We supply college workshops and sign shops with machines on service contracts; we own them, run the training and pay for repairs. We need a benchtop CNC router with a vacuum table, for panels in wood, plastic and light aluminium.

1. Volume: 300 machines a year. Factory cost aim: 4,500 euros each, without the control cabinet.
2. Travel: 610 mm across, 1220 mm along, 153 mm vertical.
3. Hold flat blanks up to 600 x 1200 mm and 18 mm thick by suction alone while they are cut to parts of up to 550 x 1100 mm. Our shop vacuum gives 0.2 bar through a 50.8 mm hose cuff. The table must carry 500 N.
4. With the vacuum table taken off, clamp work up to 120 mm high.
5. Spindle: 2.2 kW, 24,000 rpm, ER20 collet, 6.35 mm cutters, continuous duty at up to 30 °C in a dusty room.
6. Rapid speed 5 m/min across and along, 3 m/min vertical. Drive thrust 890 N on each axis at cutting feeds. The vertical axis carries 22.7 kg, spindle included.
7. Cut parts true to 0.2 mm.
8. Floor space, moving parts included but hoses and cables aside: 2.0 x 1.05 m. Mass: 220 kg at most.
9. It runs from our standard cabinet, which stands apart: one 220 V, 400 Hz spindle supply, three 40 V stepper drives of 4.5 A, and 24 V at 2.5 A.
10. Chips leave through our 2 1/4 inch hose with a 58 mm cuff.
11. A stop button at the front stops spindle and axes. The head must not drop, and the work must stay held. A broken sensor lead must stop the machine.
12. Our technicians renew worn parts on site with hand tools, and the table surface in the shop.

The maker is a general machine builder with metal cutting, sheet, welding, woodworking and finishing shops, and has outside suppliers for castings, forgings, mouldings, profiles and electronics.

---

**What the cutter and the stops ask for**

At 2.2 kW and 24,000 rpm the spindle gives 0.88 N m. On a 6.35 mm cutter that is 0.88 / 0.003175 = 277 N, so I take 300 N as the working side load. A stalled drive is worse: 2 N m on a 10 mm lead pushes 2π x 2 x 0.9 / 0.010 = 1,130 N into the end stops.

**Move the bridge, not the table**

A moving table 1219 mm long with 1220 mm of travel sweeps 2.44 m, and the room is 2.0 m. A fixed bed under a moving gantry sweeps 1.76 m, from the dust shoe at the front to the cable tray at the back.

Two screws beside the bed would drive the gantry without racking. They need a fourth stepper drive, and the cabinet has three. With 57 mm motors outside these uprights, the width would also pass 1.05 m. One screw therefore runs under the middle of the bed and pushes a 180 x 20 mm cross member that ties the uprights together. The price is racking: 300 N at 305 mm off centre is 92 N m. The guide blocks are 116 mm apart on two rails, so each sees about 400 N sideways.

The uprights lean back 21 degrees. The cutter then stands 50 mm ahead of the cross member's middle, inside the 58 mm to the front blocks' centres.

**A bed that sags together with its rails**

The frame is welded up on two side tubes of 50 x 50 x 3 mm steel. It is stress-relieved, then its rail pads, bearers and drive seats are milled. About 58 kg of gantry at mid-span bends each tube with its pad by roughly 0.25 mm (285 N over 1534 mm). Bed and rails share those tubes, so both go down together and depth of cut hardly changes.

A slotted 30 mm aluminium plate would weigh about 80 kg and take the machine past 220 kg. Five extruded hollow planks, 144 mm wide with three T-slots each, weigh about 29 kg. At 1,500 planks a year an extrusion die pays.

**Suction through a table that may be cut**

An aluminium table top 19 mm thick weighs 38 kg and is scarred by every cut that goes through the work. MDF of that thickness weighs about 11 kg, costs little and can be skimmed. The table is a glued MDF box, 610 x 1219 mm on top and 75 mm high, routed and sawn, on six M6 bolts. Its ribs stand 101.6 mm apart, midway between hole rows, so they block no hole. Three ribs are shorter; the front and middle ones would otherwise run into the bolt blocks.

Straight holes of 6.35 mm would give 0.02 N/mm² x 1,006 x 31.7 mm² = 640 N under a full blank. At a friction of 0.3 that resists 190 N, less than the cutter's 277 N. So the 1,006 holes open to 12 mm at the surface: 0.02 x 1,006 x 113 = 2,270 N, which resists 680 N. Below they stay at 6.35 mm, so that an uncovered hole lets in less air. The wide part is 8 mm deep, and 3 mm of it is left when 5 mm has been skimmed off; the bolt heads lie 5.4 mm down.

Seven MDF spoil strips lie under the table and leave eight slots open, six between them and one at each side. They are the wear surface when the table is off.

**One drive set, three times**

Belts are cheaper but stretch under load, which the 0.2 mm doesn't allow. All axes use 16 mm rolled ball screws. The Y screw is 1302 mm between its end shoulders, so with a 13 mm root its whirl limit is about 15.1 x 10⁷ x 13 / 1302² = 1,160 rpm. A 5 mm lead would need 1,000 rpm for 5 m/min, which leaves little margin. A 10 mm lead needs 500.

| Axis | Lead | Torque at cutting feed | Thrust |
|---|---|---|---|
| X, Y | 10 mm | 1.6 N m | 905 N |
| Z | 5 mm | 0.8 N m | 905 N |

The milled bracket, bearing cap and tail block are the same on every axis: 900 of each a year. A pair of 7001 angular-contact bearings takes the thrust, and a 6000 bearing floats at the tail. Two size 20 rails carry Y; size 15 rails carry X and Z.

Counted on top of the Z slide's own 10 kg, to be safe, the 22.7 kg make 321 N, which turns a ball screw backwards. Its motor therefore has a power-off brake; the screw asks 321 x 0.005 x 0.9 / 2π = 0.23 N m of it.

**Bridge and head**

The beam is a 138 x 75 mm extrusion with the X screw inside, shielded from most chips. A 14 mm tongue on the nut housing reaches the carriage through a 17 mm slot. The uprights are ribbed boxes. Welded plate would need many parts and straightening; a gravity die costs too much for 300 of each hand. They are sand cast in A356, with 1.5 degrees of draft, and milled on both faces.

The carriage is an extruded channel with the Z drive between its ribs. The cutter tip hangs 251 mm below the middle of the Z blocks, which are only 62.6 mm apart. So 300 N sideways puts 300 x (251 + 31) / 62.6 / 2 = 680 N on each lower block. I accept this to keep 153 mm of travel in a short head; its stiffness has to be measured.

**Cooling that rides along**

An air-cooled spindle draws in dust. A floor tank needs hoses through both drag chains. I put pump, tank, radiator and fan on a shelf behind the carriage, with two short hoses to a bought liquid-cooled spindle. It loses about 390 W; at 14 W/K the coolant runs 28 K over the room. A flow switch with a 60 °C thermostat stops spindle and feed.

Chips leave through a shoe clamped on the spindle. Its brush skirt hangs on magnets and comes off by hand for tool changes.

**Leads**

Six keyed sockets sit in a panel at the rear. Leads run through a tray and drag chain under the bed, up the left upright and through a second chain behind the beam. The Y chain bends at 40 mm, five times the 8 mm spindle cable. Limit switches are normally closed and in series, so a broken core reads as tripped.

**Building and repairing it**

Weld, relieve, mill and coat the frame. Hang the Y rails and drive, then the cross member. Add uprights and beam, carriage, Z drive and cooler. Draw in the leads and close the head's covers. Then fit spindle and dust shoe, close the uprights, lay the bed and bolt on the table.

Drive sets are built on the bench and go in as units, X without its tail block. Bracket dowels have puller threads. The X screw comes out only after the left upright is unbolted.

**Check against the brief**

1. Cost: not costed; it has to be worked out against the 4,500 euros. Sand castings, laser-cut sheet, the shared drive set and the MDF table serve it.
2. Travel: met, 610 x 1220 x 153 mm between limit switches. They trip 3 mm before the buffers, on Y 5 mm, so the buffers leave 616 x 1230 x 159 mm. With buffers set for the bare travel, the switches would leave only 604 x 1210 x 147 mm.
3. Part size: met; the cutter reaches 610 x 1187 mm of the table, but not its front 32 mm. Holding: to be tested. An uncut blank resists 0.3 x 0.02 x 1,006 x 113 = 680 N against the spindle's full 277 N, but less as the cuts let in air; what an open cut leaves of that has to be tested. Table load of 500 N: to be tested. Vacuum hose: met, the port is bored 50.8 mm for its cuff.
4. Clamped work: met, 140 mm under the carriage.
5. Spindle rating: met by the bought unit, 2.2 kW at 24,000 rpm, ER20 with a 6.35 mm collet. Cooling: missed in a dusty room. At 30 °C the coolant reaches 58 °C, only 2 K below the cut-out, and dust that takes 1 W/K off the 14 would trip it. The radiator must be larger; its size with dust in its core, and the room for it on the shelf, have to be worked out and then tested.
6. Speed and thrust: to be tested. The 905 N has little margin, and motor torque falls at rapid speed. Drag in guides, nut and bearings must be worked out; above 15 N, stronger motors are needed. Vertical load: the drive has 905 N against 321 N, which leaves 584 N for an upward cut, short of 890 N if you need that at the cutter, which I must ask; Z would then need a stronger motor. Brake and guides are to be tested with the 22.7 kg.
7. Accuracy of 0.2 mm: to be tested. There are no encoders, so lost steps go unseen. Rolled screws of the common grade C7 may err by 0.05 mm in 300 mm, or 0.18 mm over 1100 mm, so the controller must correct their measured error.
8. Space: met, 1.76 x 0.95 m. Mass: to be weighed; the estimate is 187 kg, but the drawn pieces add up to about 200 kg.
9. Cabinet: met, with three steppers of at most 4.2 A. On 24 V, fan, pump and brake take 0.5 + 0.3 + 0.2 = 1.0 A of the 2.5 A, which leaves 1.5 A for the switches.
10. Chip hose: met, 58 mm.
11. Stop: to be tested with the cabinet, which must cut the spindle, the drives and the brake's line when the button or a sensor line opens. With its supply cut the spindle runs on; unless that proves short, the inverter must brake it first. The shop vacuum needs its own supply, so that work stays held.
12. Repairs: to be tested on site. The table top can be skimmed.

Two weak spots remain. Over the vacuum table the lowest 81 mm of Z is barred only by the controller's soft limit; a limit switch or stop that acts while the table is on must be added. The carriage also closes to 4 mm from each upright, where a hand could be caught. The uprights need pressure-sensitive edges in the stop loop, and must stand farther apart so that these can yield until X stops; how far has to be worked out within the 0.10 m of width still free.

The model that follows has neither the larger radiator, nor this Z limit, nor the edges with their wider gantry yet. All must be in before its release, and the hold on cut parts tested; a crushed hand or a thrown panel could hurt someone.

design.py (build123d, millimetres) builds the pieces and their assembly, and ends with product, the parts list, where each made piece names the folder of its shop programs. Part 1 of 4:

FILE: design.py
"""Moving-gantry CNC router, 610 x 1220 x 153 travel, with an MDF vacuum table."""

import math
from collections import namedtuple

from build123d import *


# ---------------------------------------------------------------- sizes

# Travel from buffer to buffer, of which the limit switches leave 610 x 1220 x 153, and where the three slides stand
X_TRAVEL, Y_TRAVEL, Z_TRAVEL = 616, 1230, 159
X_LEAD, Y_LEAD, Z_LEAD = 10, 10, 5
HEAD_X, GANTRY_Y, CLAMP_Z = 181, 710, 471
X_RANGE = (-X_TRAVEL / 2 - HEAD_X, X_TRAVEL / 2 - HEAD_X)
Y_RANGE = (-535, Y_TRAVEL - 535)  # the cross member stops 32 mm short of the foot tube, which leaves room for a finger
Z_RANGE = (-83, Z_TRAVEL - 83)  # the lower switch trips with the cutter 3 mm in the spoil strips

# Bed
BED_Z, BED_L, SLOT_PITCH, SLOTS, PLANKS = 200, 1600, 48, 15, 5
BED_W = SLOTS * SLOT_PITCH
END_T, END_H, END_SCREW_DROP, END_SCREW_SLOTS = 6, 42, 23, (-7, -3, 0, 3, 7)
PLANK_W, PLANK_T, PLANK_L = BED_W / PLANKS, 30, BED_L - 2 * END_T
PLANK_SKIN, PLANK_WALL, PLANK_WEB, TONGUE_W, TONGUE_H, PLANK_GAP = 3, 2, 9, 2, 5, 0.6
SLOT_W, SLOT_LIP, UNDERCUT_W, UNDERCUT_DEPTH, SLOT_DEPTH = 9, 4, 15, 11.5, 16.5
TRIM_T = 4

# Welded frame
PLATE_Y, PLATE_T, PLATE_W, EAR_W, FOOT_H = 8, 5, 708, 800, 15
FRAME_L = BED_L - 2 * (PLATE_Y + PLATE_T)
TUBE, TUBE_WALL, TUBE_X = 50, 3, 325
FOOT_TUBE, FOOT_WALL, FOOT_BLOCK_L = 40, 4, 50
FOOT_Y = PLATE_Y + PLATE_T + FOOT_TUBE / 2
BEARER_W, BEARER_T, BEARERS, BEARER_PITCH = 25, 19, 4, 490
BEARER_L = BED_W - 2 * TRIM_T
TUBE_TOP = BED_Z - PLANK_T - BEARER_T
PAD_L, PAD_W, PAD_T, SHOULDER = 1420, 30, 11, 1  # the rails bear against the shoulder
LUG_W, LUG_H, LUG_X = 25, 40, 120
SPAN_L, SPAN_T, DRIVE_PLATE_W, TAIL_PLATE_W = 2 * TUBE_X - TUBE, 10, 110, 80
SPAN_SEAT_W, SPAN_SEAT = 70, 2  # milled after welding, with the rail seats
STOP_AT = (280, 105)

# Terminal box, inside the rear plate
BOX_W, BOX_H, BOX_D, BOX_T, BOX_X, BOX_Z = 146, 82, 72, 3, -208, 107
BOX_WINDOW, PANEL_BOLTS, SOCKET_PITCH = (120, 60), (132, 50), (40, 32)
ENTRY, ENTRY_BOLTS, ENTRY_SLOT, ENTRY_PITCH, ENTRY_Y = (70, 20, 8), 60, (48, 12), 12, 1534

# Spoil strips and vacuum table
STRIP_T, STRIP_GAP, STRIP_SCREW_PITCH = 25, 16, 1000
TABLE_W, TABLE_L, TABLE_FRONT, LEDGE, MDF = 610, 1219, 98, 7, 19
TABLE_Y = TABLE_FRONT + TABLE_L / 2
BASE_W, BASE_L = TABLE_W + 2 * LEDGE, TABLE_L + LEDGE
STRIP_W = 2 * SLOT_PITCH - STRIP_GAP
EDGE_STRIP_OUT = BASE_W / 2 - 6 * SLOT_PITCH
WALL_H, POCKET, GLUE_GAP, DOGBONE = 2 * MDF, 1, 0.2, 6.6
GRID, COLUMNS, ROWS, GRID_D, MOUTH_D, MOUTH_DEPTH = 25.4, 22, 46, 6.35, 12, 8
BOLT_X, BOLT_ROWS, BLOCK = 5 * SLOT_PITCH, (2, 22, 43), 32
RIB_T, RIBS, LONG_RIB, SHORT_RIB, SHORT_RIBS = 12.7, 11, 480, 380, (0, 5, 10)
PORT_D, PORT_GAP, PORT_W, PORT_H = 50.8, 80, 150, 74  # 2 inch vacuum hose
FRONT_WALL_L = TABLE_W - 2 * MDF
REAR_WALL_L = (FRONT_WALL_L - PORT_GAP) / 2
BAR_W, BAR_T, FRONT_BAR_L, BAR_END, SPLICE_L = 12.7, 3.2, 610, 20, 76

# Profile rail guides, HG 15 and HG 20
Guide = namedtuple("Guide", "rail_w rail_h screw recess width length body height gap across along thread nipple")
HG15 = Guide(15, 15, 4, (7.5, 5.3), 34, 61.4, 39.4, 28, 4.3, 26, 26, 5, (5, 5, 20))
HG20 = Guide(20, 17.5, 5, (9.5, 8.5), 44, 77.5, 50.5, 30, 4.6, 32, 36, 6, (7, 12, 24))
RAIL_PITCH, Y_RAIL_L, X_RAIL_L, Z_RAIL_L = 60, 1430, 750, 290
Y_BLOCK_PITCH, BLOCK_SPAN, X_RAIL_GAUGE, Z_RAIL_GAUGE = 116, 124, 86, 94
BLOCK_PITCH = BLOCK_SPAN - HG15.length
DATUM_H, DATUM_W = 2, 10  # carriage and Z plate are squared by a ledge that bears on the sides of two blocks

# End stops: polyurethane buffers of 90 Shore A, which a stalled drive squeezes less than 1 mm
BUFFER_D, Z_BUFFER_D, BUFFER_H = 20, 12, 10
X_BUFFER_PITCH, Z_BUFFER_PITCH, Z_BUFFER_UP = 50, 21, 21
Z_STOP_T, Z_STOP_W, Z_STOP_H = 22, 34, 27
TOOTH_T, TOOTH_W, TOOTH_H = 10, 13, 12  # on the Z plate, either side of each block's grease nipple
TOOTH_SPAN = BLOCK_SPAN + 2 * (TOOTH_T + 1)
OVERRUN = 6  # what is left between a nut and its screw's supports when the buffers touch

# Drive set of each slide: z runs along the screw to the motor, +y to the face that it is screwed to
AXIS_H, NEMA, NEMA_BOLTS, NEMA_PILOT, MOTOR_FLANGE = 30, 57, 47.14, 38.1, 5  # NEMA 23
MOTOR_L, Z_MOTOR_L, BRAKE_L, MOTOR_SHAFT_D, MOTOR_SHAFT_L = 76, 56, 40, 8, 21
BRACKET_L, CHAMBER_D, BEARING_LIP_D, BEARING_LIP, PILOT_DEPTH = 67, 34, 24, 3, 3
THRUST_BEARING, TAIL_BEARING = (12, 28, 8, 17.1), (10, 26, 8, 15.1)  # 7001 and 6000: bore, outside, width, inner ring
CAP, CAP_T, CAP_BOLTS, SPACER_D, SPACER_L = 46, 5, 32, 16.5, 5
CAP_GAP = 0.6  # even the narrowest pair of thrust bearings stands proud, so that the cap clamps it and not the bracket; its screws are set to 1 N m
SCREW_D, NUT_D, NUT_FLANGE_D, NUT_FLANGE_T, NUT_FLATS, NUT_PCD = 16, 28, 48, 10, 40, 38  # DIN 69051 nut
NUT_L, Z_NUT_L, NIPPLE_ANGLE, NIPPLE_Y, GREASE_D = 47, 50, 157.5, 11, 12
HOUSING_W, HOUSING_L, TONGUE_T, X_NUT_OFFSET, Y_NUT_OFFSET = 52, 40, 14, 30, -25
TAIL_T, TAIL_TOP, TAIL_SEAT, FLANGE_SCREW = 14, 20, 10, 5
NUT_HOME = HOUSING_L / 2 + NUT_FLANGE_T + FLANGE_SCREW + OVERRUN + CAP_T
TAIL_GAP = NUT_HOME + HOUSING_L / 2 + OVERRUN
COUPLING_D, COUPLING_L, COUPLING_Z, SET_SCREW_PITCH = 25, 30, 45, 18
SWITCH, SWITCH_HEAD, SWITCH_ASIDE = (10, 8, 28), 9, 10  # Y and Z: beside the screw, where a key reaches them
BARREL_D, BARREL_L = 12, 35  # X: M12 x 1, screwed in from behind the beam
SWITCH_LEADS = (5, 3, 3)  # Y, X, Z: the nut's flange trips each switch this far before the buffer, and covers it to the end; Y's buffers sit on welded lugs

# Gantry
SPAN, UPRIGHT_W, COVER_T = 758, 90, 6
CROSS_W, CROSS_T = 180, 20
UPRIGHT_OUTLINE = [(-95, 93), (95, 93), (145, 322), (202, 372), (202, 522), (71, 522)]  # behind the cross member's middle, above the floor
UPRIGHT_R, DRAFT = 8, 1.5
WEB_T, RIM_T, TAB_DROP, BOSS_D, CAST_FILLET = 12, 6, 24, 12, 3
COVER_SCREWS = [(-40, 103), (40, 103), (-2, 308), (122, 265), (104, 512), (192, 447)]
HOLD_DOWNS = [(-45, 150), (60, 150), (156, 403), (156, 499)]  # screw the casting to the mill's plate; behind frame and beam
UPRIGHT_RIBS, CAST_RIB = (195, 386), (9, 16)
MOTOR_WINDOW, DOWEL_SLOT = 63, 7
LEAD_HOLE_D, LEAD_HOLE_OUT, LEAD_WINDOW, LEAD_WINDOW_Z, LEAD_CHAMFER = 25, 48, (38, 32), 122, 2
BEAM_Y, BEAM_Z, BEAM_H, BEAM_D, BEAM_SLOT, RAIL_SEAT_W, RAIL_SEAT = 825, 447, 138, 75, 17, 19, 2
BEAM_WALL, BEAM_BACK, BEAM_FACE, BEAM_ROOM, BEAM_BOLTS = 5, 8, 10, 62, ((20, 62), 42)

# Head
CARRIAGE_W, CARRIAGE_Z0, HEAD_TOP, HOOD_Z0 = 134, 365, 786, 605
CARRIAGE_WEB, CARRIAGE_ROOM = 15, 74
CLAMP_W, Z_PLATE_T, Z_PLATE_DOWN, Z_BLOCKS_UP = 130, 15, 44, 82
Z_PLATE_W, Z_PLATE_UP = Z_RAIL_GAUGE + HG15.width + 2 * DATUM_H, Z_BLOCKS_UP + TOOTH_SPAN / 2
SPINDLE_D, SPINDLE_L, SPINDLE_DOWN, NOSE_L, PLUG_H = 80, 213, 89, 17, 36
CLAMP_H, CLAMP_WALL, CLAMP_EAR, CLAMP_GAP, SADDLE_D, CLAMP_BOLTS = 80, 11, 15, 2, 49, (106, 44)
COLLET_Z, COLLET_L, CUTTER_D, CUTTER_L, CUTTER_OUT = 332, 31.5, 6.35, 55, 30  # ER20
SHEET_T, SHEET_R, HOOD_D, HOOD_R = 1.5, 3, 83, 10
GLAND_Y, GLAND_Z, GLAND_D, GLAND_L, GLAND_THREAD = 829, 569, 25, 25, 10

# Cooler, behind the carriage
COOLER_D, COOLER_LAP, COOLER_TOP, VENT_W, VENT_PITCH, GLAND_SLOT, FILLER_D = 146, 10, 674, 7, 10, 39, 28
SHELF_Z, SHELF_T, SHELF_W, SHELF_L, SHELF_H, GLAND_TAB, RELIEF = 522, 5, 130, 200, 38, (34, 65), 3
RADIATOR_SIZE, RADIATOR_FOOT, CORE_Z, PORTS_Z, PORTS_PITCH = (94, 45, 126), 14, 68, 127, 26
FAN_SIZE, FAN_T, FAN_BOLTS = 92, 38, 82.5
TANK_W, TANK_TOP, FILLER_Y, PUMP_OUTLET, TANK_INLET = 34, 141, -13, (-42, 25), (-21, PORTS_Z)
COOLANT_D, COOLANT_BORE, UNION_L, GUARD_L = 8, 5, 12, 27  # polyurethane hose 8 x 5, whose thick wall keeps its bends open, held by union nuts

# Dust shoe
SHOE_Z, SHOE_T, BAND_T, SHOE_R, SHOE_REAR_R, PORT_OFFSET = 386, 12, 14, 75, 58, 106
BAND_W, BRUSH_INSET, BRUSH_T, BRUSH_ROOT, BRUSH_L = 15, 2, 4.5, 9, 68
SHOE_SLIT, PINCH_FACE, PINCH_Y, MAGNET = 5, 18, 50, (6, 3)
DUST_D, DUST_BORE, DUST_SPIGOT, DUST_H, ADAPTER_RIM = 98, 88, 94, 54, 6
CUFF_D, CUFF_L, HOSE_D = 58, 56, 54  # 2 1/4 inch vacuum cuff

# Cable ways and junction board
Chain = namedtuple("Chain", "width height bore_w bore_h")
Y_CHAIN, X_CHAIN, Y_CHAIN_R, CONDUIT_D, CHAIN_END_L, COMB_L = Chain(46, 20, 38, 15), Chain(36, 31, 30, 27), 40, 28, 20, 14
Y_CHAIN_X, X_CHAIN_Y, CLIP_ZS, REAR_CLIP_XS, TRUNKING, TRUNKING_XS = -72, 968, (114, 138), (-50, 240), (35, 11), (-343, -180)
TRAY_T, Y_TRAY_W, Y_TRAY_H, Y_TRAY_X, X_TRAY_W, X_TRAY_L, X_TRAY_Z, X_TRAY_LEGS = 2, 230, 20, -145, 108, 740, 378, (38, 16)
BOARD, BOARD_T, BOARD_BOLTS, BOARD_SPACER = (72, 48), 1.6, (62, 38), 6
BOARD_PLUGS = {"in": (-13, 16), "out": (13, 16), "home": (-18, -16), "limit": (-4, -16), "brake": (20, -16), "pump": (9, -16), "fan": (29, -4), "guard": (29, 6)}

# Metric threads and heads
PITCH = {3: 0.5, 4: 0.7, 5: 0.8, 6: 1, 8: 1.25, 12: 1.75, 16: 1.5}
CLEARANCE = {3: 3.4, 4: 4.5, 5: 5.5, 6: 6.6, 8: 9}
CAP_HEAD = {3: 5.5, 4: 7, 5: 8.5, 6: 10, 8: 13}
KEY = {3: 2.5, 4: 3, 5: 4, 6: 5, 8: 6}
# Lock nuts, set screws and the screws of rails, blocks, drives and head are set with threadlocker, which has no join of its own
LEAD_IN = 0.5
DOWEL, POST, PIN_FIT = 5, 4, 0.02  # m6 pins: reamed this much under in the piece that holds them, and over in its mate

# ---------------------------------------------------------------- places

RIGHT, LEFT, BACK, FRONT, UP, DOWN = (1, 0, 0), (-1, 0, 0), (0, 1, 0), (0, -1, 0), (0, 0, 1), (0, 0, -1)
SIDES = (-1, 1)


def place(origin, x_dir, z_dir):
    return Plane(origin, x_dir=x_dir, z_dir=z_dir).location


def spaced(count, pitch):
    return [(k - (count - 1) / 2) * pitch for k in range(count)]


def corners(width, height):
    return [(a * width / 2, b * height / 2) for a in SIDES for b in SIDES]


Y_SEAT_Z = TUBE_TOP - TUBE - PAD_T
CROSS_Z = Y_SEAT_Z - HG20.height
Y_MIDDLE = GANTRY_Y + sum(Y_RANGE) / 2
Y_STOP_YS = [GANTRY_Y + end + s * (CROSS_W / 2 + BUFFER_H) for s, end in zip(SIDES, Y_RANGE)]
LUG_LS = (Y_STOP_YS[0] - FOOT_Y - FOOT_TUBE / 2, BED_L - FOOT_Y - FOOT_TUBE / 2 - Y_STOP_YS[1])
POST_H = FOOT_H + 2 * Y_CHAIN_R - CROSS_Z
CARRIAGE_Y = BEAM_Y + RAIL_SEAT - HG15.height
CARRIAGE_L = HEAD_TOP - 2 - CARRIAGE_Z0
X_SCREW_Y = BEAM_Y + BEAM_D - BEAM_BACK - AXIS_H
Z_SCREW_Y = CARRIAGE_Y - CARRIAGE_WEB - AXIS_H
Z_PLATE_Y = Z_SCREW_Y - AXIS_H
CARRIAGE_D = CARRIAGE_Y - Z_PLATE_Y - HG15.height
SPINDLE_Y = Z_PLATE_Y - Z_PLATE_T - SADDLE_D
Z_MIDDLE = CLAMP_Z + Z_BLOCKS_UP + sum(Z_RANGE) / 2
CHAMBER_Z = BED_Z + STRIP_T + MDF - POCKET
ROW_YS = spaced(ROWS, GRID)
BOLT_YS = [ROW_YS[k] for k in BOLT_ROWS]
BOLTS = [(s * BOLT_X, y) for s in SIDES for y in BOLT_YS]
RIB_YS = [ROW_YS[1] + GRID / 2 + 4 * GRID * k for k in range(RIBS)]
BUTT_Y = BOLT_YS[0] - BAR_END + FRONT_BAR_L
REAR_BAR_L = BOLT_YS[2] + BAR_END - BUTT_Y

SIDE_TUBES = [Pos(s * TUBE_X, BED_L / 2, TUBE_TOP - TUBE / 2) for s in SIDES]
FOOT_TUBES = [Pos(0, y, FOOT_H) for y in (FOOT_Y, BED_L - FOOT_Y)]
FOOT_BLOCKS = [p * Pos(s * (EAR_W - FOOT_BLOCK_L) / 2, 0, 0) for p in FOOT_TUBES for s in SIDES]
FRONT_PLATE, REAR_PLATE = (place((0, y, 0), RIGHT, FRONT) for y in (PLATE_Y + PLATE_T, BED_L - PLATE_Y))
BEARER_PLACES = [Pos(0, BED_L / 2 + y, TUBE_TOP) for y in spaced(BEARERS, BEARER_PITCH)]
PANEL = REAR_PLATE * Pos(BOX_X, BOX_Z, -PLATE_T)
TERMINAL_BOX = place((BOX_X, BED_L - PLATE_Y - PLATE_T - BOX_D, BOX_Z), LEFT, BACK)
ENTRIES = [place((BOX_X, ENTRY_Y, BOX_Z - BOX_H / 2), RIGHT, DOWN), place((BOX_X + BOX_W / 2, ENTRY_Y + ENTRY[1], BOX_Z), UP, RIGHT)]
LUGS = [place((s * LUG_X, y, CROSS_Z - CROSS_T / 2), (e, 0, 0), (0, -e, 0)) for e, y in zip(SIDES, Y_STOP_YS) for s in SIDES]
PLANK_PLACES = [Pos(x, BED_L / 2, BED_Z) for x in spaced(PLANKS, PLANK_W)]
END_STRIPS = [Pos(0, 0, BED_Z), Pos(0, BED_L, BED_Z) * Rot(0, 0, 180)]
TRIMS = [Pos(s * BEARER_L / 2, BED_L / 2, TUBE_TOP + BEARER_T / 2) * Rot(0, 0, 90 - 90 * s) for s in SIDES]
STRIPS = [Pos(x, TABLE_Y - LEDGE / 2, BED_Z) for x in spaced(5, 2 * SLOT_PITCH)]
EDGE_STRIPS = [Pos(s * 6 * SLOT_PITCH, TABLE_Y - LEDGE / 2, BED_Z) * Rot(0, 0, 90 - 90 * s) for s in SIDES]
BARS = [Pos(s * BOLT_X, TABLE_Y + BUTT_Y, BED_Z - SLOT_LIP) for s in SIDES]

TABLE_BASE, CHAMBER, TABLE_TOP = (Pos(0, TABLE_Y, z) for z in (BED_Z + STRIP_T, CHAMBER_Z, CHAMBER_Z + WALL_H))
SIDE_WALLS = [CHAMBER * Pos(s * (TABLE_W - MDF) / 2, 0, 0) * Rot(0, 0, 90) for s in SIDES]
FRONT_WALL = CHAMBER * Pos(0, -(TABLE_L - MDF) / 2, 0)
REAR_WALLS = [CHAMBER * Pos(s * (PORT_GAP + REAR_WALL_L) / 2, (TABLE_L - MDF) / 2, 0) for s in SIDES]
LONG_RIB_PLACES = [CHAMBER * Pos(0, y, 0) for k, y in enumerate(RIB_YS) if k not in SHORT_RIBS]
SHORT_RIB_PLACES = [CHAMBER * Pos(0, RIB_YS[k], 0) for k in SHORT_RIBS]
PORT_FRAME = place((0, TABLE_FRONT + TABLE_L, CHAMBER_Z + WALL_H / 2), LEFT, BACK)
HOSE_BLOCK = PORT_FRAME * Pos(0, 0, MDF)

Y_RAILS = [place((s * TUBE_X, Y_MIDDLE, Y_SEAT_Z), BACK, DOWN) for s in SIDES]
X_RAILS = [place((0, BEAM_Y + RAIL_SEAT, BEAM_Z + s * X_RAIL_GAUGE / 2), RIGHT, FRONT) for s in SIDES]
Z_RAILS = [place((HEAD_X + s * Z_RAIL_GAUGE / 2, CARRIAGE_Y - CARRIAGE_D, Z_MIDDLE), UP, FRONT) for s in SIDES]
Y_BLOCKS, X_BLOCKS, Z_BLOCKS = ([p * Pos(middle + s * pitch / 2, 0, 0) * Rot(0, 0, 90 - 90 * s) for p in rails for s in SIDES] for rails, middle, pitch in (
    (Y_RAILS, -sum(Y_RANGE) / 2, Y_BLOCK_PITCH), (X_RAILS, HEAD_X, BLOCK_PITCH), (Z_RAILS, -sum(Z_RANGE) / 2, BLOCK_PITCH)))
Z_STOPS = [p * Pos(e * ((Z_TRAVEL + TOOTH_SPAN + Z_STOP_T) / 2 + BUFFER_H), 0, 0) * Rot(0, 0, 90 + 90 * e) for p in Z_RAILS for e in SIDES]

# The drive sets stand in the order Y, X, Z.
TRAVELS = (Y_TRAVEL, X_TRAVEL, Z_TRAVEL)
DRIVES = [place((0, GANTRY_Y + Y_NUT_OFFSET + Y_RANGE[1] + NUT_HOME, CROSS_Z + AXIS_H), LEFT, BACK),
          place((X_NUT_OFFSET - X_TRAVEL / 2 - NUT_HOME, X_SCREW_Y, BEAM_Z), UP, LEFT),
          Pos(HEAD_X, Z_SCREW_Y, CARRIAGE_Z0 + TAIL_T + TAIL_GAP + Z_TRAVEL)]
NUTS = [p * Pos(0, 0, -NUT_HOME - off) for p, off in zip(DRIVES, (Y_RANGE[1], -X_RANGE[0], Z_RANGE[1]))]
TAILS = [p * Pos(0, 0, -TAIL_GAP - travel) for p, travel in zip(DRIVES, TRAVELS)]
MOTORS = [p * Pos(0, 0, BRACKET_L) for p in DRIVES]
MOTOR_CASES = [MOTORS[0] * Rot(0, 0, 180), *MOTORS[1:]]  # the Y motor's plug faces the terminal box
TRIPS = [[HOUSING_L / 2 - NUT_HOME + off for off in (NUT_FLANGE_T - lead, lead - travel)] for travel, lead in zip(TRAVELS, SWITCH_LEADS)]
Y_SWITCHES, Z_SWITCHES = ([DRIVES[k] * Pos(SWITCH_ASIDE, AXIS_H, z - SWITCH_HEAD) for z in TRIPS[k]] for k in (0, 2))
X_SWITCHES = [DRIVES[1] * place((0, AXIS_H + BEAM_BACK, z), RIGHT, BACK) for z in TRIPS[1]]
DRIVE_PLATE = Pos(0, DRIVES[0].position.Y + 7, CROSS_Z + 2 * AXIS_H)
TAIL_PLATE = Pos(0, TAILS[0].position.Y + 20, CROSS_Z + 2 * AXIS_H)

CROSS = Pos(0, GANTRY_Y, CROSS_Z)
UPRIGHTS = {s: place((s * SPAN / 2, GANTRY_Y, 0), BACK, RIGHT) for s in SIDES}
SIDE_COVERS = [UPRIGHTS[s] * Pos(0, 0, s * (UPRIGHT_W + COVER_T / 2) - COVER_T / 2) for s in SIDES]
BEAM = Pos(0, BEAM_Y, BEAM_Z)
CARRIAGE = Pos(HEAD_X, CARRIAGE_Y, CARRIAGE_Z0)
CARRIAGE_DATUM = BEAM_Z + (X_RAIL_GAUGE + HG15.width) / 2 - CARRIAGE_Z0
Z_STOP_SEATS = [p.position.Z - CARRIAGE_Z0 for p in Z_STOPS[:2]]
Z_PLATE = Pos(HEAD_X, Z_PLATE_Y, CLAMP_Z)
TOOTH_XS, TOOTH_ZS = [rail + x for rail in spaced(2, Z_RAIL_GAUGE) for x in spaced(2, Z_BUFFER_PITCH)], [Z_BLOCKS_UP + z for z in spaced(2, TOOTH_SPAN - TOOTH_T)]
CLAMP, SPINDLE, COLLET, SHOE = (Pos(HEAD_X, SPINDLE_Y, z) for z in (CLAMP_Z, CLAMP_Z - SPINDLE_DOWN, COLLET_Z, SHOE_Z))
DUST_PORT = SHOE * Pos(0, -PORT_OFFSET, SHOE_T)
CUFF = DUST_PORT * Pos(0, 0, DUST_H + ADAPTER_RIM)
HOOD = Pos(HEAD_X, CARRIAGE_Y - COOLER_LAP - 1 - HOOD_D, HOOD_Z0)
SHELF = Pos(HEAD_X, CARRIAGE_Y, SHELF_Z)
COOLER_Z0 = SHELF_Z + SHELF_T + 1
COOLER = Pos(HEAD_X, CARRIAGE_Y - COOLER_LAP + COOLER_D, COOLER_Z0) * Rot(0, 0, 180)
HOOD_SIZE, COOLER_SIZE = (HOOD_D, HEAD_TOP - HOOD_Z0, HOOD_D + COOLER_LAP + 1, HOOD_R), (COOLER_D, COOLER_TOP - COOLER_Z0, COOLER_D - COOLER_LAP - 0.5, SHEET_R)
PUMP, RADIATOR = SHELF * Pos(48, 72, SHELF_T), SHELF * Pos(-17, 110.5, SHELF_T)
FAN = RADIATOR * place((0, -RADIATOR_SIZE[1] / 2, CORE_Z), RIGHT, FRONT)
GUARD, RADIATOR_OUTLET = (RADIATOR * place((x, -RADIATOR_SIZE[1] / 2, PORTS_Z), RIGHT, FRONT) for x in spaced(2, PORTS_PITCH))
PUMP_PORTS = [place((-TANK_W / 2, *at), BACK, LEFT) for at in (PUMP_OUTLET, TANK_INLET)]
GLAND = place((HEAD_X - SHELF_W / 2, GLAND_Y, GLAND_Z), BACK, LEFT)

Y_TRAY = Pos(Y_TRAY_X, BED_L / 2, FOOT_H - TRAY_T)
X_TRAY = Pos(0, BEAM_Y + BEAM_D + X_TRAY_W / 2, X_TRAY_Z)
Y_CHAIN_ENDS = [place((Y_CHAIN_X, Y_MIDDLE + 55, FOOT_H), BACK, UP), place((Y_CHAIN_X, GANTRY_Y + 60, CROSS_Z + POST_H), BACK, UP)]
X_CHAIN_ENDS = [Pos(20, X_CHAIN_Y, X_TRAY_Z + TRAY_T), Pos(HEAD_X + (SHELF_W - CHAIN_END_L) / 2, X_CHAIN_Y, SHELF_Z + SHELF_T)]
BOARDS = [TERMINAL_BOX * Pos(0, 2, BOX_T + BOARD_SPACER),
          place((-SPAN / 2 - WEB_T - BOARD_SPACER, GANTRY_Y + 48, 255), FRONT, LEFT),
          place((HEAD_X - 26, CARRIAGE_Y + BOARD_SPACER, 622), LEFT, BACK)]
GREASE_POINT = UPRIGHTS[1] * Pos(0, CROSS_Z + 10, WEB_T)
# Earth points, one wire to each: the cabinet's, the spindle socket's, and the two ends of each bond.
EARTHS = [REAR_PLATE * place((-100, 80, 0), LEFT, DOWN), PANEL * Pos(SOCKET_PITCH[0] / 2, 12, PLATE_T), REAR_PLATE * Pos(-118, 100, PLATE_T),
          *[place((-SPAN / 2 - WEB_T, GANTRY_Y + y, 345), FRONT, LEFT) for y in (70, 105)], place((HEAD_X - 50, CARRIAGE_Y, 586), LEFT, BACK)]
CLIPS = [*[place((s * SPAN_L / 2, BED_L / 2 + y, z), BACK, (-s, 0, 0)) for s, z in zip(SIDES, CLIP_ZS) for y in spaced(4, 300)],
         *[REAR_PLATE * Pos(x, CLIP_ZS[1], PLATE_T) for x in REAR_CLIP_XS]]

# ---------------------------------------------------------------- holes

# A pattern of like holes: their mouths, the way in, and a kind: plain, tapped or reamed.
Holes = namedtuple("Holes", "at way d depth kind blind recess cone fine", defaults=("plain", False, None, 0, 0))


def clear(m, depth, at, way, sunk=0):
    """Clearance holes for a screw, counterbored if its head is sunk."""
    return Holes(at, way, CLEARANCE[m], depth, recess=(CAP_HEAD[m] + 1, sunk) if sunk else None)


def tapped(m, depth, at, way, blind=True, fine=0):
    return Holes(at, way, m, depth, "tapped", blind, fine=fine)


def thread_pitch(holes):
    return holes.fine or PITCH[holes.d]


def reamed(d, depth, at, way, blind=True):
    return Holes(at, way, d, depth, "reamed", blind, cone=round(d) + 2 * LEAD_IN)


def facing(holes, places, onto, ahead=0):
    """Mouths and way, in the piece at onto, of holes in line with those of the pieces at places."""
    spots = [onto.inverse() * p * Plane(Vector(at) + Vector(holes.way) * ahead, z_dir=holes.way).location for p in places for at in holes.at]
    return [tuple(round(v, 3) for v in s.position) for s in spots], tuple(round(v) for v in Plane(spots[0]).z_dir)


def beneath(holes, places, onto):
    """Where screws that pass these holes enter the next piece."""
    return facing(holes, places, onto, holes.depth)


def passing(holes, places, onto, thickness, sunk=0):
    """Clearance holes for the screws that go into these tapped ones."""
    return clear(holes.d, thickness, *facing(holes, places, onto, -thickness), sunk)


def dowelled(holes, places, onto, depth):
    """The other halves of these dowel holes."""
    at, way = facing(holes, places, onto)
    return reamed(DOWEL + PIN_FIT, depth, at, tuple(-v for v in way))


def seats(holes, places=(Location(),), raised=0):
    """The place of the screw in each hole."""
    sunk = (holes.recess[1] if holes.recess else 0) - raised
    return [p * Plane(Vector(at) + Vector(holes.way) * sunk, z_dir=-Vector(holes.way)).location for p in places for at in holes.at]


def pilot(holes):
    """Diameter and full depth of the drill."""
    if holes.kind == "tapped":
        return round(holes.d - thread_pitch(holes) + 0.01, 1), holes.depth + 3 * thread_pitch(holes) * holes.blind
    if holes.kind == "reamed":
        return round(holes.d - 0.2, 1), holes.depth + 0.55 * holes.blind
    return holes.d, holes.depth


def rail_holes(guide, length):
    return Holes([(x, 0, guide.rail_h) for x in spaced(length // RAIL_PITCH + 1, RAIL_PITCH)], DOWN, CLEARANCE[guide.screw], guide.rail_h, recess=guide.recess)


def block_taps(guide):
    return tapped(guide.screw, guide.thread, [(x, y, guide.height) for x, y in corners(guide.along, guide.across)], DOWN)


def batten_holes(count, pitch):
    return Holes([(x, 0, WALL_H) for x in spaced(count, pitch)], DOWN, 3.2, WALL_H, cone=6)


def chain_end_holes(chain):
    return clear(4, 4, [(0, s * (chain.width / 2 + 6), 4) for s in SIDES], DOWN)


def tray_bolts(chain, end, tray):
    """A chain's fixed end is bolted from below, through its tray."""
    return clear(4, TRAY_T, [(x, y, 0) for x, y, _ in beneath(chain_end_holes(chain), [end], tray)[0]], UP)


def cowl_holes(y, heights):
    return [clear(4, SHEET_T, [(s * (CARRIAGE_W / 2 + SHEET_T), y, z) for z in heights], (-s, 0, 0)) for s in SIDES]


# Bought units
Y_RAIL_HOLES, X_RAIL_HOLES, Z_RAIL_HOLES = rail_holes(HG20, Y_RAIL_L), rail_holes(HG15, X_RAIL_L), rail_holes(HG15, Z_RAIL_L)
MOTOR_HOLES = Holes([(x, y, MOTOR_FLANGE) for x, y in corners(NEMA_BOLTS, NEMA_BOLTS)], DOWN, 5.2, MOTOR_FLANGE)
NUT_HOLES = clear(5, NUT_FLANGE_T, [(NUT_PCD / 2 * math.cos(math.radians(a)), NUT_PCD / 2 * math.sin(math.radians(a)), HOUSING_L / 2 + NUT_FLANGE_T) for a in (-45, 0, 45, 135, 180, 225)], DOWN)
SWITCH_HOLES = clear(3, SWITCH[1], [(0, -SWITCH[1], z) for z in (-10, -2)], BACK, 3.5)
STUD = clear(4, 0, [(0, 0, 0)], DOWN)
PUMP_HOLES = clear(4, 4, [(0, y, 4) for y in spaced(2, 110)], DOWN)
FAN_HOLES = clear(4, FAN_T, [(x, y, FAN_T) for x, y in corners(FAN_BOLTS, FAN_BOLTS)], DOWN)
RADIATOR_TAPS = [tapped(4, 9, [(x, 8, 0) for x in spaced(2, 80)], UP), tapped(4, 9, *beneath(FAN_HOLES, [FAN], RADIATOR)), tapped(12, 9, *facing(STUD, [GUARD], RADIATOR), fine=1.5)]
ENTRY_HOLES = clear(4, ENTRY[2], [(x, 0, ENTRY[2]) for x in spaced(2, ENTRY_BOLTS)], DOWN)
BOARD_HOLES = Holes([(x, y, BOARD_T) for x, y in corners(*BOARD_BOLTS)], DOWN, 3.2, BOARD_T + BOARD_SPACER)

# Drive set
CAP_HOLES = Holes([(x, y, -CAP_T) for x, y in corners(CAP_BOLTS, CAP_BOLTS)], UP, CLEARANCE[4], CAP_T, cone=9)
BRACKET_TAPS = tapped(5, 14, [(x, AXIS_H, 32 + z) for x, z in corners(43, 24)], FRONT)
BRACKET_DOWELS = reamed(DOWEL - PIN_FIT, 7, [(x, AXIS_H, 32) for x in spaced(2, 43)], FRONT)
KEY_HOLES = Holes([(0, -NEMA / 2, COUPLING_Z + z) for z in spaced(2, SET_SCREW_PITCH)], BACK, 8, 14)
BRACKET_HOLES = [BRACKET_TAPS, BRACKET_DOWELS, KEY_HOLES, tapped(4, 9, *facing(CAP_HOLES, DRIVES[:1], DRIVES[0], CAP_T + CAP_GAP)), tapped(5, 13, *beneath(MOTOR_HOLES, MOTORS[:1], DRIVES[0]))]
TAIL_TAPS = tapped(5, 14, [(x, AXIS_H, -TAIL_T / 2) for x in spaced(2, 43)], FRONT)
FLANGE_TAPS = tapped(5, 12, *beneath(NUT_HOLES, NUTS[:1], NUTS[0]))
HOUSING_TAPS = tapped(5, 12, [(x, -AXIS_H, z) for x, z in corners(41, 24)], BACK)
TONGUE_TAPS = tapped(5, 13, [(0, CARRIAGE_Y - X_SCREW_Y, z) for z in spaced(2, 29)], BACK)


def drive_holes(k, onto, thickness, sunk=0):
    """What drive set k needs in the wall that carries it: bracket screws, dowels, tail screws."""
    dowels = reamed(DOWEL + PIN_FIT, thickness, *facing(BRACKET_DOWELS, [DRIVES[k]], onto, -thickness), blind=False)
    return [passing(BRACKET_TAPS, [DRIVES[k]], onto, thickness, sunk), dowels, passing(TAIL_TAPS, [TAILS[k]], onto, thickness, sunk)]


# Bed and frame
PLANK_SCREWS = clear(5, PLANK_T - SLOT_DEPTH, [(0, y, -SLOT_DEPTH) for y in spaced(BEARERS, BEARER_PITCH)], DOWN)
PLANK_ENDS = [tapped(5, 12, [(x, s * PLANK_L / 2, -END_SCREW_DROP) for x in spaced(3, SLOT_PITCH)], (0, -s, 0)) for s in SIDES]
END_HOLES = clear(5, END_T, [(k * SLOT_PITCH, 0, -END_SCREW_DROP) for k in END_SCREW_SLOTS], BACK)
TRIM_HOLES = clear(4, TRIM_T, [(TRIM_T, y, 0) for y in spaced(BEARERS, BEARER_PITCH)], LEFT)
BEARER_TAPS = tapped(5, 10, *beneath(PLANK_SCREWS._replace(at=PLANK_SCREWS.at[:1]), PLANK_PLACES, BEARER_PLACES[0]))
BEARER_ENDS = [tapped(4, 8, [(s * BEARER_L / 2, 0, BEARER_T / 2)], (-s, 0, 0)) for s in SIDES]
# The welded frame is screwed to its milling fixture through these holes of the bearers and of the drive and tail plates
BEARER_HOLDS = Holes([(x, 0, BEARER_T) for x in spaced(4, PLANK_W)], DOWN, CLEARANCE[6], BEARER_T, recess=(14, 5))
SPAN_HOLDS = clear(6, SPAN_SEAT + SPAN_T, [(x, y, SPAN_T) for x, y in corners(160, 50)], DOWN)
PAD_TAPS = tapped(5, PAD_T, *beneath(Y_RAIL_HOLES, Y_RAILS[:1], Y_RAILS[0]), blind=False)
LUG_TAP = tapped(6, 9, STUD.at, DOWN)
FOOT_TAP = tapped(12, FOOT_TUBE, [(0, 0, FOOT_TUBE)], DOWN, blind=False)
TUBE_VENT = Holes([(0, FRAME_L / 2 - 60, -TUBE / 2)], UP, 6, TUBE_WALL)
Y_TRAY_HOLES = clear(4, TRAY_T, [(x, y, 0) for x, y in corners(160, BED_L - 2 * FOOT_Y)], UP)
Y_TRAY_BOLTS = tray_bolts(Y_CHAIN, Y_CHAIN_ENDS[0], Y_TRAY)
FOOT_TUBE_HOLES = [tapped(4, FOOT_WALL, *beneath(Y_TRAY_HOLES._replace(at=Y_TRAY_HOLES.at[::2]), [Y_TRAY], FOOT_TUBES[0]), blind=False), Holes([(0, 0, 0)], UP, 6, FOOT_WALL)]
DRIVE_PLATE_HOLES = [*drive_holes(0, DRIVE_PLATE, SPAN_T)[:2], tapped(3, 7, *beneath(SWITCH_HOLES, Y_SWITCHES[:1], DRIVE_PLATE))]
TAIL_PLATE_HOLES = [drive_holes(0, TAIL_PLATE, SPAN_T)[2], tapped(3, 7, *beneath(SWITCH_HOLES, Y_SWITCHES[1:], TAIL_PLATE))]
STOP_HOLE = Holes([(*STOP_AT, PLATE_T)], DOWN, 22.3, PLATE_T)  # IEC 60947 22 mm button
PANEL_HOLES = clear(4, PLATE_T, [(x, y, 0) for x, y in corners(*PANEL_BOLTS)], UP)
SOCKET_TAPS = tapped(16, PLATE_T, [(x, y, 0) for y in spaced(2, SOCKET_PITCH[1]) for x in spaced(3, -SOCKET_PITCH[0])], UP, blind=False)
PANEL_TAPS = [SOCKET_TAPS, tapped(5, PLATE_T, *facing(STUD, EARTHS[1:2], PANEL), blind=False)]
REAR_PLATE_HOLES = [tapped(m, PLATE_T, *beneath(holes, [p], REAR_PLATE), blind=False) for m, holes, p in ((4, PANEL_HOLES, PANEL), (5, STUD, EARTHS[0]), (5, STUD, EARTHS[2]))]
BOX_TAPS = [*[tapped(4, BOX_T, *beneath(ENTRY_HOLES, [p], TERMINAL_BOX), blind=False) for p in ENTRIES], tapped(3, BOX_T, *beneath(BOARD_HOLES, BOARDS[:1], TERMINAL_BOX), blind=False)]

# Vacuum table
STRIP_HOLES = Holes([(0, y, STRIP_T) for y in spaced(2, STRIP_SCREW_PITCH)], DOWN, CLEARANCE[6], STRIP_T, recess=(12, 11))
SIDE_WALL_HOLES, FRONT_WALL_HOLES, REAR_WALL_HOLES = batten_holes(4, 355), batten_holes(3, 210), batten_holes(2, 100)
LONG_RIB_HOLES, SHORT_RIB_HOLES = batten_holes(2, 12 * GRID), batten_holes(2, 8 * GRID)
BATTENS = [(SIDE_WALL_HOLES, SIDE_WALLS), (FRONT_WALL_HOLES, [FRONT_WALL]), (REAR_WALL_HOLES, REAR_WALLS), (LONG_RIB_HOLES, LONG_RIB_PLACES), (SHORT_RIB_HOLES, SHORT_RIB_PLACES)]
BASE_HOLES = [clear(6, MDF - POCKET, [(x, y, MDF - POCKET) for x, y in BOLTS], DOWN), Holes([at for holes, places in BATTENS for at in beneath(holes, places, TABLE_BASE)[0]], DOWN, 2.1, 13, blind=True)]
BLOCK_HOLE = clear(6, MDF, [(0, 0, MDF)], DOWN)
TOP_BOLT_HOLES = Holes([(x, y, MDF) for x, y in BOLTS], DOWN, CLEARANCE[6], MDF, recess=(19, 13))  # so deep that the bolts catch a nut bar that lies on the floor of its slot
GRID_HOLES = Holes([(x, y, MDF) for y in ROW_YS for x in spaced(COLUMNS, GRID) if all(math.dist((x, y), bolt) > GRID / 2 for bolt in BOLTS)], DOWN, GRID_D, MDF)
PORT_HOLES = Holes([(x, y, MDF) for x, y in corners(PORT_W - 26, 18)], DOWN, 3.2, MDF)
HOSE_BLOCK_HOLES = PORT_HOLES._replace(cone=6)
REAR_WALL_PILOTS = Holes([(s * x, y, z) for x, y, z in beneath(PORT_HOLES, [PORT_FRAME], REAR_WALLS[1])[0][:2] for s in SIDES], FRONT, 2.1, 13, blind=True)
SPLICE_HOLES = Holes([(0, y, -BAR_T) for y in spaced(4, 19)], DOWN, 3.1, BAR_T)
BAR_HOLES = [[Holes([(0, y, 0) for _, y, _ in SPLICE_HOLES.at if y * s > 0], DOWN, SPLICE_HOLES.d, BAR_T),
              tapped(6, BAR_T, [(0, y - BUTT_Y, 0) for y in BOLT_YS if (y - BUTT_Y) * s > 0], DOWN, blind=False)] for s in SIDES]

# Gantry
CROSS_BLOCK_HOLES = passing(block_taps(HG20), Y_BLOCKS, CROSS, CROSS_T, 5)
CROSS_NUT_HOLES = passing(HOUSING_TAPS, NUTS[:1], CROSS, CROSS_T, 10)
POST_HOLES = clear(4, POST_H, [(x, y, 0) for x, y, _ in chain_end_holes(Y_CHAIN).at], DOWN)
CROSS_HOLES = [CROSS_BLOCK_HOLES, CROSS_NUT_HOLES, tapped(4, 12, *beneath(POST_HOLES, Y_CHAIN_ENDS[1:], CROSS))]
CROSS_TAPS = {s: tapped(8, 20, [(s * SPAN / 2, y, -CROSS_T / 2) for y in spaced(4, 48)], (-s, 0, 0)) for s in SIDES}
CROSS_DOWELS = {s: reamed(DOWEL - PIN_FIT, 8, [(s * SPAN / 2, y, -CROSS_T / 2) for y in spaced(2, 96)], (-s, 0, 0)) for s in SIDES}
BEAM_TAPS = {s: tapped(8, 20, [(s * SPAN / 2, y, k * BEAM_BOLTS[1]) for y in BEAM_BOLTS[0] for k in SIDES], (-s, 0, 0)) for s in SIDES}
# One pin at each end: the beam is turned about it within its bolts' play, to set the spindle plumb.
BEAM_DOWELS = {s: reamed(DOWEL - PIN_FIT, 8, [(s * SPAN / 2, 5.5, -62)], (-s, 0, 0)) for s in SIDES}
X_TRAY_HOLES = clear(4, TRAY_T, [(x, TRAY_T - X_TRAY_W / 2, 29) for x in spaced(4, 200)], FRONT)
X_TRAY_BOLTS = tray_bolts(X_CHAIN, X_CHAIN_ENDS[0], X_TRAY)
BEAM_DRIVE_HOLES = drive_holes(1, BEAM, BEAM_BACK)
BARREL_TAPS = tapped(BARREL_D, BEAM_BACK, *facing(STUD, X_SWITCHES, BEAM), blind=False, fine=1)
BEAM_GREASE_HOLE = Holes([(0, X_SCREW_Y - BEAM_Y + NIPPLE_Y, -BEAM_H / 2)], UP, GREASE_D, (BEAM_H - BEAM_ROOM) / 2)
BEAM_HOLES = [*BEAM_DRIVE_HOLES, BARREL_TAPS, tapped(4, 8, *beneath(X_RAIL_HOLES, X_RAILS, BEAM)), tapped(4, 8, *beneath(X_TRAY_HOLES, [X_TRAY], BEAM))]
COVER_HOLES = clear(4, COVER_T, [(x, y, COVER_T) for x, y in COVER_SCREWS], DOWN)
COVER_TAPS = {s: tapped(4, 12, [(x, y, s * UPRIGHT_W) for x, y in COVER_SCREWS], (0, 0, -s)) for s in SIDES}
UPRIGHT_BOLTS = {s: Holes(facing(CROSS_TAPS[s], [CROSS], UPRIGHTS[s], -WEB_T)[0] + facing(BEAM_TAPS[s], [BEAM], UPRIGHTS[s], -WEB_T)[0], (0, 0, -s), CLEARANCE[8], WEB_T, recess=(16, 2)) for s in SIDES}
# The cross member's front pin has a round hole in each upright, and its rear pin a slot.
PIN_HOLES = {s: dowelled(CROSS_DOWELS[s], [CROSS], UPRIGHTS[s], 8) for s in SIDES}
X_BUFFER_SUNK = BUFFER_H - (SPAN - X_TRAVEL - CARRIAGE_W) / 2
X_BUFFER_TAPS = {s: tapped(6, WEB_T, [(CARRIAGE_Y - GANTRY_Y - 14, BEAM_Z + z, 0) for z in spaced(2, X_BUFFER_PITCH)], (0, 0, s), blind=False)._replace(recess=(BUFFER_D + 4, X_BUFFER_SUNK)) for s in SIDES}
UPRIGHT_HOLES = {s: [UPRIGHT_BOLTS[s], COVER_TAPS[s], PIN_HOLES[s]._replace(at=PIN_HOLES[s].at[:1]), dowelled(BEAM_DOWELS[s], [BEAM], UPRIGHTS[s], 8), X_BUFFER_TAPS[s]] for s in SIDES}
UPRIGHT_HOLES[-1] += [tapped(m, WEB_T, facing(holes, p, UPRIGHTS[-1], holes.depth + WEB_T)[0], DOWN, blind=False) for m, holes, p in ((3, BOARD_HOLES, BOARDS[1:2]), (5, STUD, EARTHS[3:5]))]
UPRIGHT_HOLES[1] += [tapped(6, WEB_T, facing(STUD, [GREASE_POINT], UPRIGHTS[1], WEB_T)[0], UP, blind=False)]
UPRIGHT_HOLDS = {s: [Holes([(x, y, 0) for x, y in HOLD_DOWNS], (0, 0, s), d, depth, blind=blind) for d, depth, blind in ((CLEARANCE[6], WEB_T, False), (16, 4, True))] for s in SIDES}
X_CHAIN_Z = X_TRAY_Z + TRAY_T + X_CHAIN.height / 2
UPRIGHT_LEAD_HOLE = Holes([(UPRIGHT_OUTLINE[3][0], X_CHAIN_Z + 2, -LEAD_HOLE_OUT)], LEFT, LEAD_HOLE_D, 14)

# Head
Z_STOP_HOLES = clear(4, Z_STOP_H, [(x, 0, Z_STOP_H) for x in spaced(2, 11)], DOWN, 13)
Z_STOP_TAPS = tapped(4, 8, [(Z_STOP_T / 2, y, Z_BUFFER_UP) for y in spaced(2, Z_BUFFER_PITCH)], LEFT)
HOOD_HOLES, COOLER_HOLES = cowl_holes(HOOD_D - 20, (20, 150)), cowl_holes(COOLER_D - COOLER_LAP / 2, (20, 125))
SHELF_HOLES = clear(5, SHELF_T, [(x, SHELF_T, 27) for x in spaced(2, 90)], FRONT)
SHELF_TAPS = tapped(4, SHELF_T, [at for holes, p in ((PUMP_HOLES, PUMP), (chain_end_holes(X_CHAIN), X_CHAIN_ENDS[1])) for at in beneath(holes, [p], SHELF)[0]], DOWN, blind=False)
RADIATOR_BOLTS = passing(RADIATOR_TAPS[0], [RADIATOR], SHELF, SHELF_T)
GLAND_HOLE = Holes(*facing(STUD, [GLAND], SHELF), GLAND_D + 0.4, SHELF_T)


def carriage_holes(taps, places, grip):
    """Counterbored holes through the carriage: those in its web, and those in its ribs."""
    web, rib = (passing(taps, places, CARRIAGE, t, t - grip) for t in (CARRIAGE_WEB, CARRIAGE_D))
    return [web._replace(at=[p for p in web.at if abs(p[0]) < CARRIAGE_ROOM / 2]), rib._replace(at=[p for p in rib.at if abs(p[0]) > CARRIAGE_ROOM / 2])]


CARRIAGE_BLOCK_HOLES, CARRIAGE_NUT_HOLES = carriage_holes(block_taps(HG15), X_BLOCKS, 8), carriage_holes(TONGUE_TAPS, NUTS[1:2], 9.5)
CARRIAGE_DRIVE_HOLES = drive_holes(2, CARRIAGE, CARRIAGE_WEB, 5)
CARRIAGE_LEAD_HOLE = Holes([(s * 29, 0, 222) for s in SIDES], FRONT, 14, CARRIAGE_WEB + 2, cone=17)
CARRIAGE_GREASE_HOLE = Holes([(-CARRIAGE_W / 2, Z_SCREW_Y - CARRIAGE_Y + NIPPLE_Y, 205)], RIGHT, GREASE_D, (CARRIAGE_W - CARRIAGE_ROOM) / 2)
CARRIAGE_HOLES = [*CARRIAGE_BLOCK_HOLES, *CARRIAGE_NUT_HOLES, *CARRIAGE_DRIVE_HOLES, CARRIAGE_LEAD_HOLE, tapped(3, 8, *beneath(SWITCH_HOLES, Z_SWITCHES, CARRIAGE)),
                  tapped(4, 8, beneath(Z_RAIL_HOLES, Z_RAILS, CARRIAGE)[0] + beneath(Z_STOP_HOLES, Z_STOPS, CARRIAGE)[0], BACK),
                  tapped(5, 11, beneath(SHELF_HOLES, [SHELF], CARRIAGE)[0] + facing(STUD, EARTHS[5:], CARRIAGE)[0], FRONT), tapped(3, 7, *beneath(BOARD_HOLES, BOARDS[2:], CARRIAGE))]
CARRIAGE_SIDE_TAPS = [tapped(4, 8, *beneath(holes, [p], CARRIAGE)) for pair, p in ((HOOD_HOLES, HOOD), (COOLER_HOLES, COOLER)) for holes in pair]
CLAMP_HOLES = clear(6, CLAMP_EAR, [(x, -CLAMP_GAP / 2 - CLAMP_EAR, z) for x, z in corners(*CLAMP_BOLTS)], BACK)
SADDLE_BOLTS = clear(8, SADDLE_D - CLAMP_GAP / 2, [(x, CLAMP_GAP / 2, 0) for x in spaced(2, 98)], BACK, 25)
SADDLE_DOWELS = reamed(DOWEL - PIN_FIT, 8, [(x, SADDLE_D, -30) for x in spaced(2, 80)], FRONT)
SADDLE_HOLES = [SADDLE_BOLTS, SADDLE_DOWELS, tapped(6, 15, *facing(CLAMP_HOLES, [CLAMP], CLAMP, CLAMP_EAR + CLAMP_GAP))]
Z_BLOCK_HOLES, Z_NUT_HOLES = passing(block_taps(HG15), Z_BLOCKS, Z_PLATE, Z_PLATE_T, 7), passing(HOUSING_TAPS, NUTS[2:], Z_PLATE, Z_PLATE_T, 5.5)
Z_PLATE_HOLES = [Z_BLOCK_HOLES, Z_NUT_HOLES, tapped(8, Z_PLATE_T, *beneath(SADDLE_BOLTS, [CLAMP], Z_PLATE), blind=False), dowelled(SADDLE_DOWELS, [CLAMP], Z_PLATE, 8)]

# Dust shoe
MAGNETS = [(s * x, y) for x, y in ((50, 8), (48, -PORT_OFFSET - 48)) for s in SIDES]
POSTS = [(s * 59, -40) for s in SIDES]
SHOE_HOLES = [Holes([(x, y, 0) for x, y in MAGNETS], UP, 0, 0, recess=(MAGNET[0] + 0.1, MAGNET[1])), reamed(POST - PIN_FIT, 7, [(x, y, 0) for x, y in POSTS], UP)]
BAND_HOLES = [SHOE_HOLES[0]._replace(way=DOWN), Holes([(x, y, 0) for x, y in POSTS], DOWN, 0, 0, recess=(POST + 0.3, 3.4))]
PINCH_HOLES = [clear(4, PINCH_FACE, [(PINCH_FACE, PINCH_Y, SHOE_T / 2)], LEFT), tapped(4, 11, [(-SHOE_SLIT / 2, PINCH_Y, SHOE_T / 2)], LEFT)]
BRUSH_SCREW = Holes([(0, -PORT_OFFSET - SHOE_R, -BAND_T / 2 - 1)], BACK, 2.3, BAND_W)

# ---------------------------------------------------------------- features


def slab(x0, x1, y0, y1, z0, z1, mode=Mode.ADD):
    with Locations(((x0 + x1) / 2, (y0 + y1) / 2, (z0 + z1) / 2)):
        Box(abs(x1 - x0), abs(y1 - y0), abs(z1 - z0), mode=mode)

def disc(d, z0, z1, at=(0, 0), mode=Mode.ADD):
    with Locations((*at, (z0 + z1) / 2)):
        Cylinder(d / 2, abs(z1 - z0), mode=mode)


def patch(x0, x1, y0, y1, mode=Mode.ADD):
    with Locations(((x0 + x1) / 2, (y0 + y1) / 2)):
        Rectangle(abs(x1 - x0), abs(y1 - y0), mode=mode)


def turned(*points, mode=Mode.ADD):
    """A revolve about z through (diameter, z) points."""
    with BuildSketch(Plane.XZ) as half:
        Polygon(*[(d / 2, z) for d, z in points], align=None)
    revolve(half.sketch, Axis.Z, mode=mode)


def hexagon(flats, z0, z1, mode=Mode.ADD):
    with BuildSketch(Plane.XY.offset(z0)) as outline:
        RegularPolygon(flats / 2, 6, major_radius=False)
    extrude(outline.sketch, z1 - z0, mode=mode)


def seat(d, mouth, floor):
    """A bore along z with a lead-in at its mouth."""
    lead = math.copysign(LEAD_IN, floor - mouth)
    turned((0, mouth), (d + 2 * LEAD_IN, mouth), (d, mouth + lead), (d, floor), (0, floor), mode=Mode.SUBTRACT)


def drill(*patterns):
    for holes in patterns:
        d, depth = pilot(holes)
        with BuildPart() as tool:
            if holes.d:
                disc(holes.d, -holes.depth, 0)
            if holes.blind:
                turned((0, 0), (d, 0), (d, -depth), (0, -depth - 0.3 * d))
            if holes.recess:
                disc(holes.recess[0], -holes.recess[1], 0)
            if holes.cone:
                turned((0, 0), (holes.cone, 0), (holes.d, (holes.d - holes.cone) / 2), (0, (holes.d - holes.cone) / 2))
        with Locations(*seats(holes._replace(recess=None))):
            add(tool.part, mode=Mode.SUBTRACT)


def folded(plane, width, legs, t, r):
    """The section of a sheet with its base on y = 0 and a leg bent up at either side (0: none)."""
    with BuildSketch(plane) as section:
        patch(-width / 2, width / 2, 0, t)
        for s, leg in zip(SIDES, legs):
            if leg:
                patch(s * width / 2, s * (width / 2 - t), 0, leg)
                fillet(section.vertices().sort_by_distance((s * (width / 2 - t), t, 0))[0], r)
                fillet(section.vertices().sort_by_distance((s * width / 2, 0, 0))[0], r + t)
    return section.sketch


def bar(x0, x1, y0, y1, z0, z1, *patterns):
    """A sawn length of flat stock with its holes."""
    with BuildPart() as piece:
        slab(x0, x1, y0, y1, z0, z1)
        drill(*patterns)
    return piece.part


def square_tube(plane, size, wall, length, *patterns):
    with BuildPart() as tube:
        with BuildSketch(plane):
            RectangleRounded(size, size, 2 * wall)
            RectangleRounded(size - 2 * wall, size - 2 * wall, wall, mode=Mode.SUBTRACT)
        extrude(amount=length / 2, both=True)
        drill(*patterns)
    return tube.part


# ---------------------------------------------------------------- frame and bed


def make_side_tube():
    return square_tube(Plane.XZ, TUBE, TUBE_WALL, FRAME_L, TUBE_VENT)


def make_foot_tube():
    return square_tube(Plane.YZ.shift_origin((0, 0, FOOT_TUBE / 2)), FOOT_TUBE, FOOT_WALL, EAR_W - 2 * FOOT_BLOCK_L, *FOOT_TUBE_HOLES)


def make_foot_block():
    return bar(-FOOT_BLOCK_L / 2, FOOT_BLOCK_L / 2, -FOOT_TUBE / 2, FOOT_TUBE / 2, 0, FOOT_TUBE, FOOT_TAP)


def make_bearer():
    return bar(-BEARER_L / 2, BEARER_L / 2, -BEARER_W / 2, BEARER_W / 2, 0, BEARER_T, BEARER_TAPS, BEARER_HOLDS, *BEARER_ENDS)


def make_rail_pad():
    with BuildPart() as pad:
        slab(-PAD_L / 2, PAD_L / 2, -PAD_W / 2, PAD_W / 2, -PAD_T, 0)
        slab(-PAD_L / 2, PAD_L / 2, HG20.rail_w / 2, PAD_W / 2, 0, SHOULDER)
        drill(PAD_TAPS)
    return pad.part


def stop_lug(length):
    """Stands out from a foot tube, and holds a buffer against the cross member's edge"""
    return bar(-LUG_W / 2, LUG_W / 2, BUFFER_D / 2 + 2 - LUG_H, BUFFER_D / 2 + 2, -length, 0, LUG_TAP)


def make_stop_lug():
    return stop_lug(LUG_LS[0])


def make_rear_stop_lug():
    return stop_lug(LUG_LS[1])


def seated_plate(width, patterns):
    with BuildPart() as plate:
        slab(-SPAN_L / 2, SPAN_L / 2, -width / 2, width / 2, -SPAN_SEAT, SPAN_T)
        slab(-SPAN_SEAT_W / 2, SPAN_SEAT_W / 2, -width / 2, width / 2, -SPAN_SEAT, 0, Mode.SUBTRACT)
        drill(SPAN_HOLDS, *patterns)
    return plate.part


def make_drive_plate():
    return seated_plate(DRIVE_PLATE_W, DRIVE_PLATE_HOLES)


def make_tail_plate():
    return seated_plate(TAIL_PLATE_W, TAIL_PLATE_HOLES)


def end_plate(*patterns):
    """Closes an end of the frame, and flares out over the feet."""
    ear, top = FOOT_H + FOOT_TUBE + 1, BED_Z - PLANK_T - 1
    with BuildPart() as plate:
        with BuildSketch() as outline:
            patch(-PLATE_W / 2, PLATE_W / 2, ear, top)
            patch(-EAR_W / 2, EAR_W / 2, FOOT_H - 3, ear)
            fillet([v for v in outline.vertices() if abs(v.Y - ear) < 0.1 and abs(v.X) < EAR_W / 2 - 1], 25)
            fillet([v for v in outline.vertices() if abs(v.X) > EAR_W / 2 - 1], 4)
        extrude(amount=PLATE_T)
        drill(*patterns)
    return plate.part


def make_front_plate():
    return end_plate(STOP_HOLE)


def make_rear_plate():
    with BuildPart() as plate:
        add(end_plate(*REAR_PLATE_HOLES))
        with BuildSketch():
            with Locations((BOX_X, BOX_Z)):
                RectangleRounded(*BOX_WINDOW, 5)
        extrude(amount=PLATE_T, mode=Mode.SUBTRACT)
    return plate.part


def make_terminal_box():
    """A folded pan round the sockets' backs and the first board. The welds that fill its corners are left out"""
    flat = SHEET_R + BOX_T + 2
    with BuildPart() as pan:
        extrude(folded(Plane.YZ, BOX_H, (BOX_D, BOX_D), BOX_T, SHEET_R), BOX_W / 2 - flat, both=True)
        extrude(folded(Plane.XZ, BOX_W, (BOX_D, BOX_D), BOX_T, SHEET_R), BOX_H / 2 - flat, both=True)
        for s in SIDES:
            slab(-BOX_W / 2, BOX_W / 2, s * (BOX_H / 2 - BOX_T), s * BOX_H / 2, flat, BOX_D)
            slab(s * (BOX_W / 2 - BOX_T), s * BOX_W / 2, BOX_T + 0.4 - BOX_H / 2, BOX_H / 2 - BOX_T - 0.4, flat, BOX_D)
        for entry in ENTRIES:
            with BuildSketch(Plane(TERMINAL_BOX.inverse() * entry)):
                SlotOverall(*ENTRY_SLOT)
            extrude(amount=-BOX_T, mode=Mode.SUBTRACT)
        drill(*BOX_TAPS)
    return pan.part


def make_socket_panel():
    """Closes the terminal box from outside, and comes off with its sockets"""
    with BuildPart() as panel:
        with BuildSketch():
            RectangleRounded(BOX_W, BOX_H, 4)
        extrude(amount=PLATE_T)
        drill(PANEL_HOLES, *PANEL_TAPS)
    return panel.part
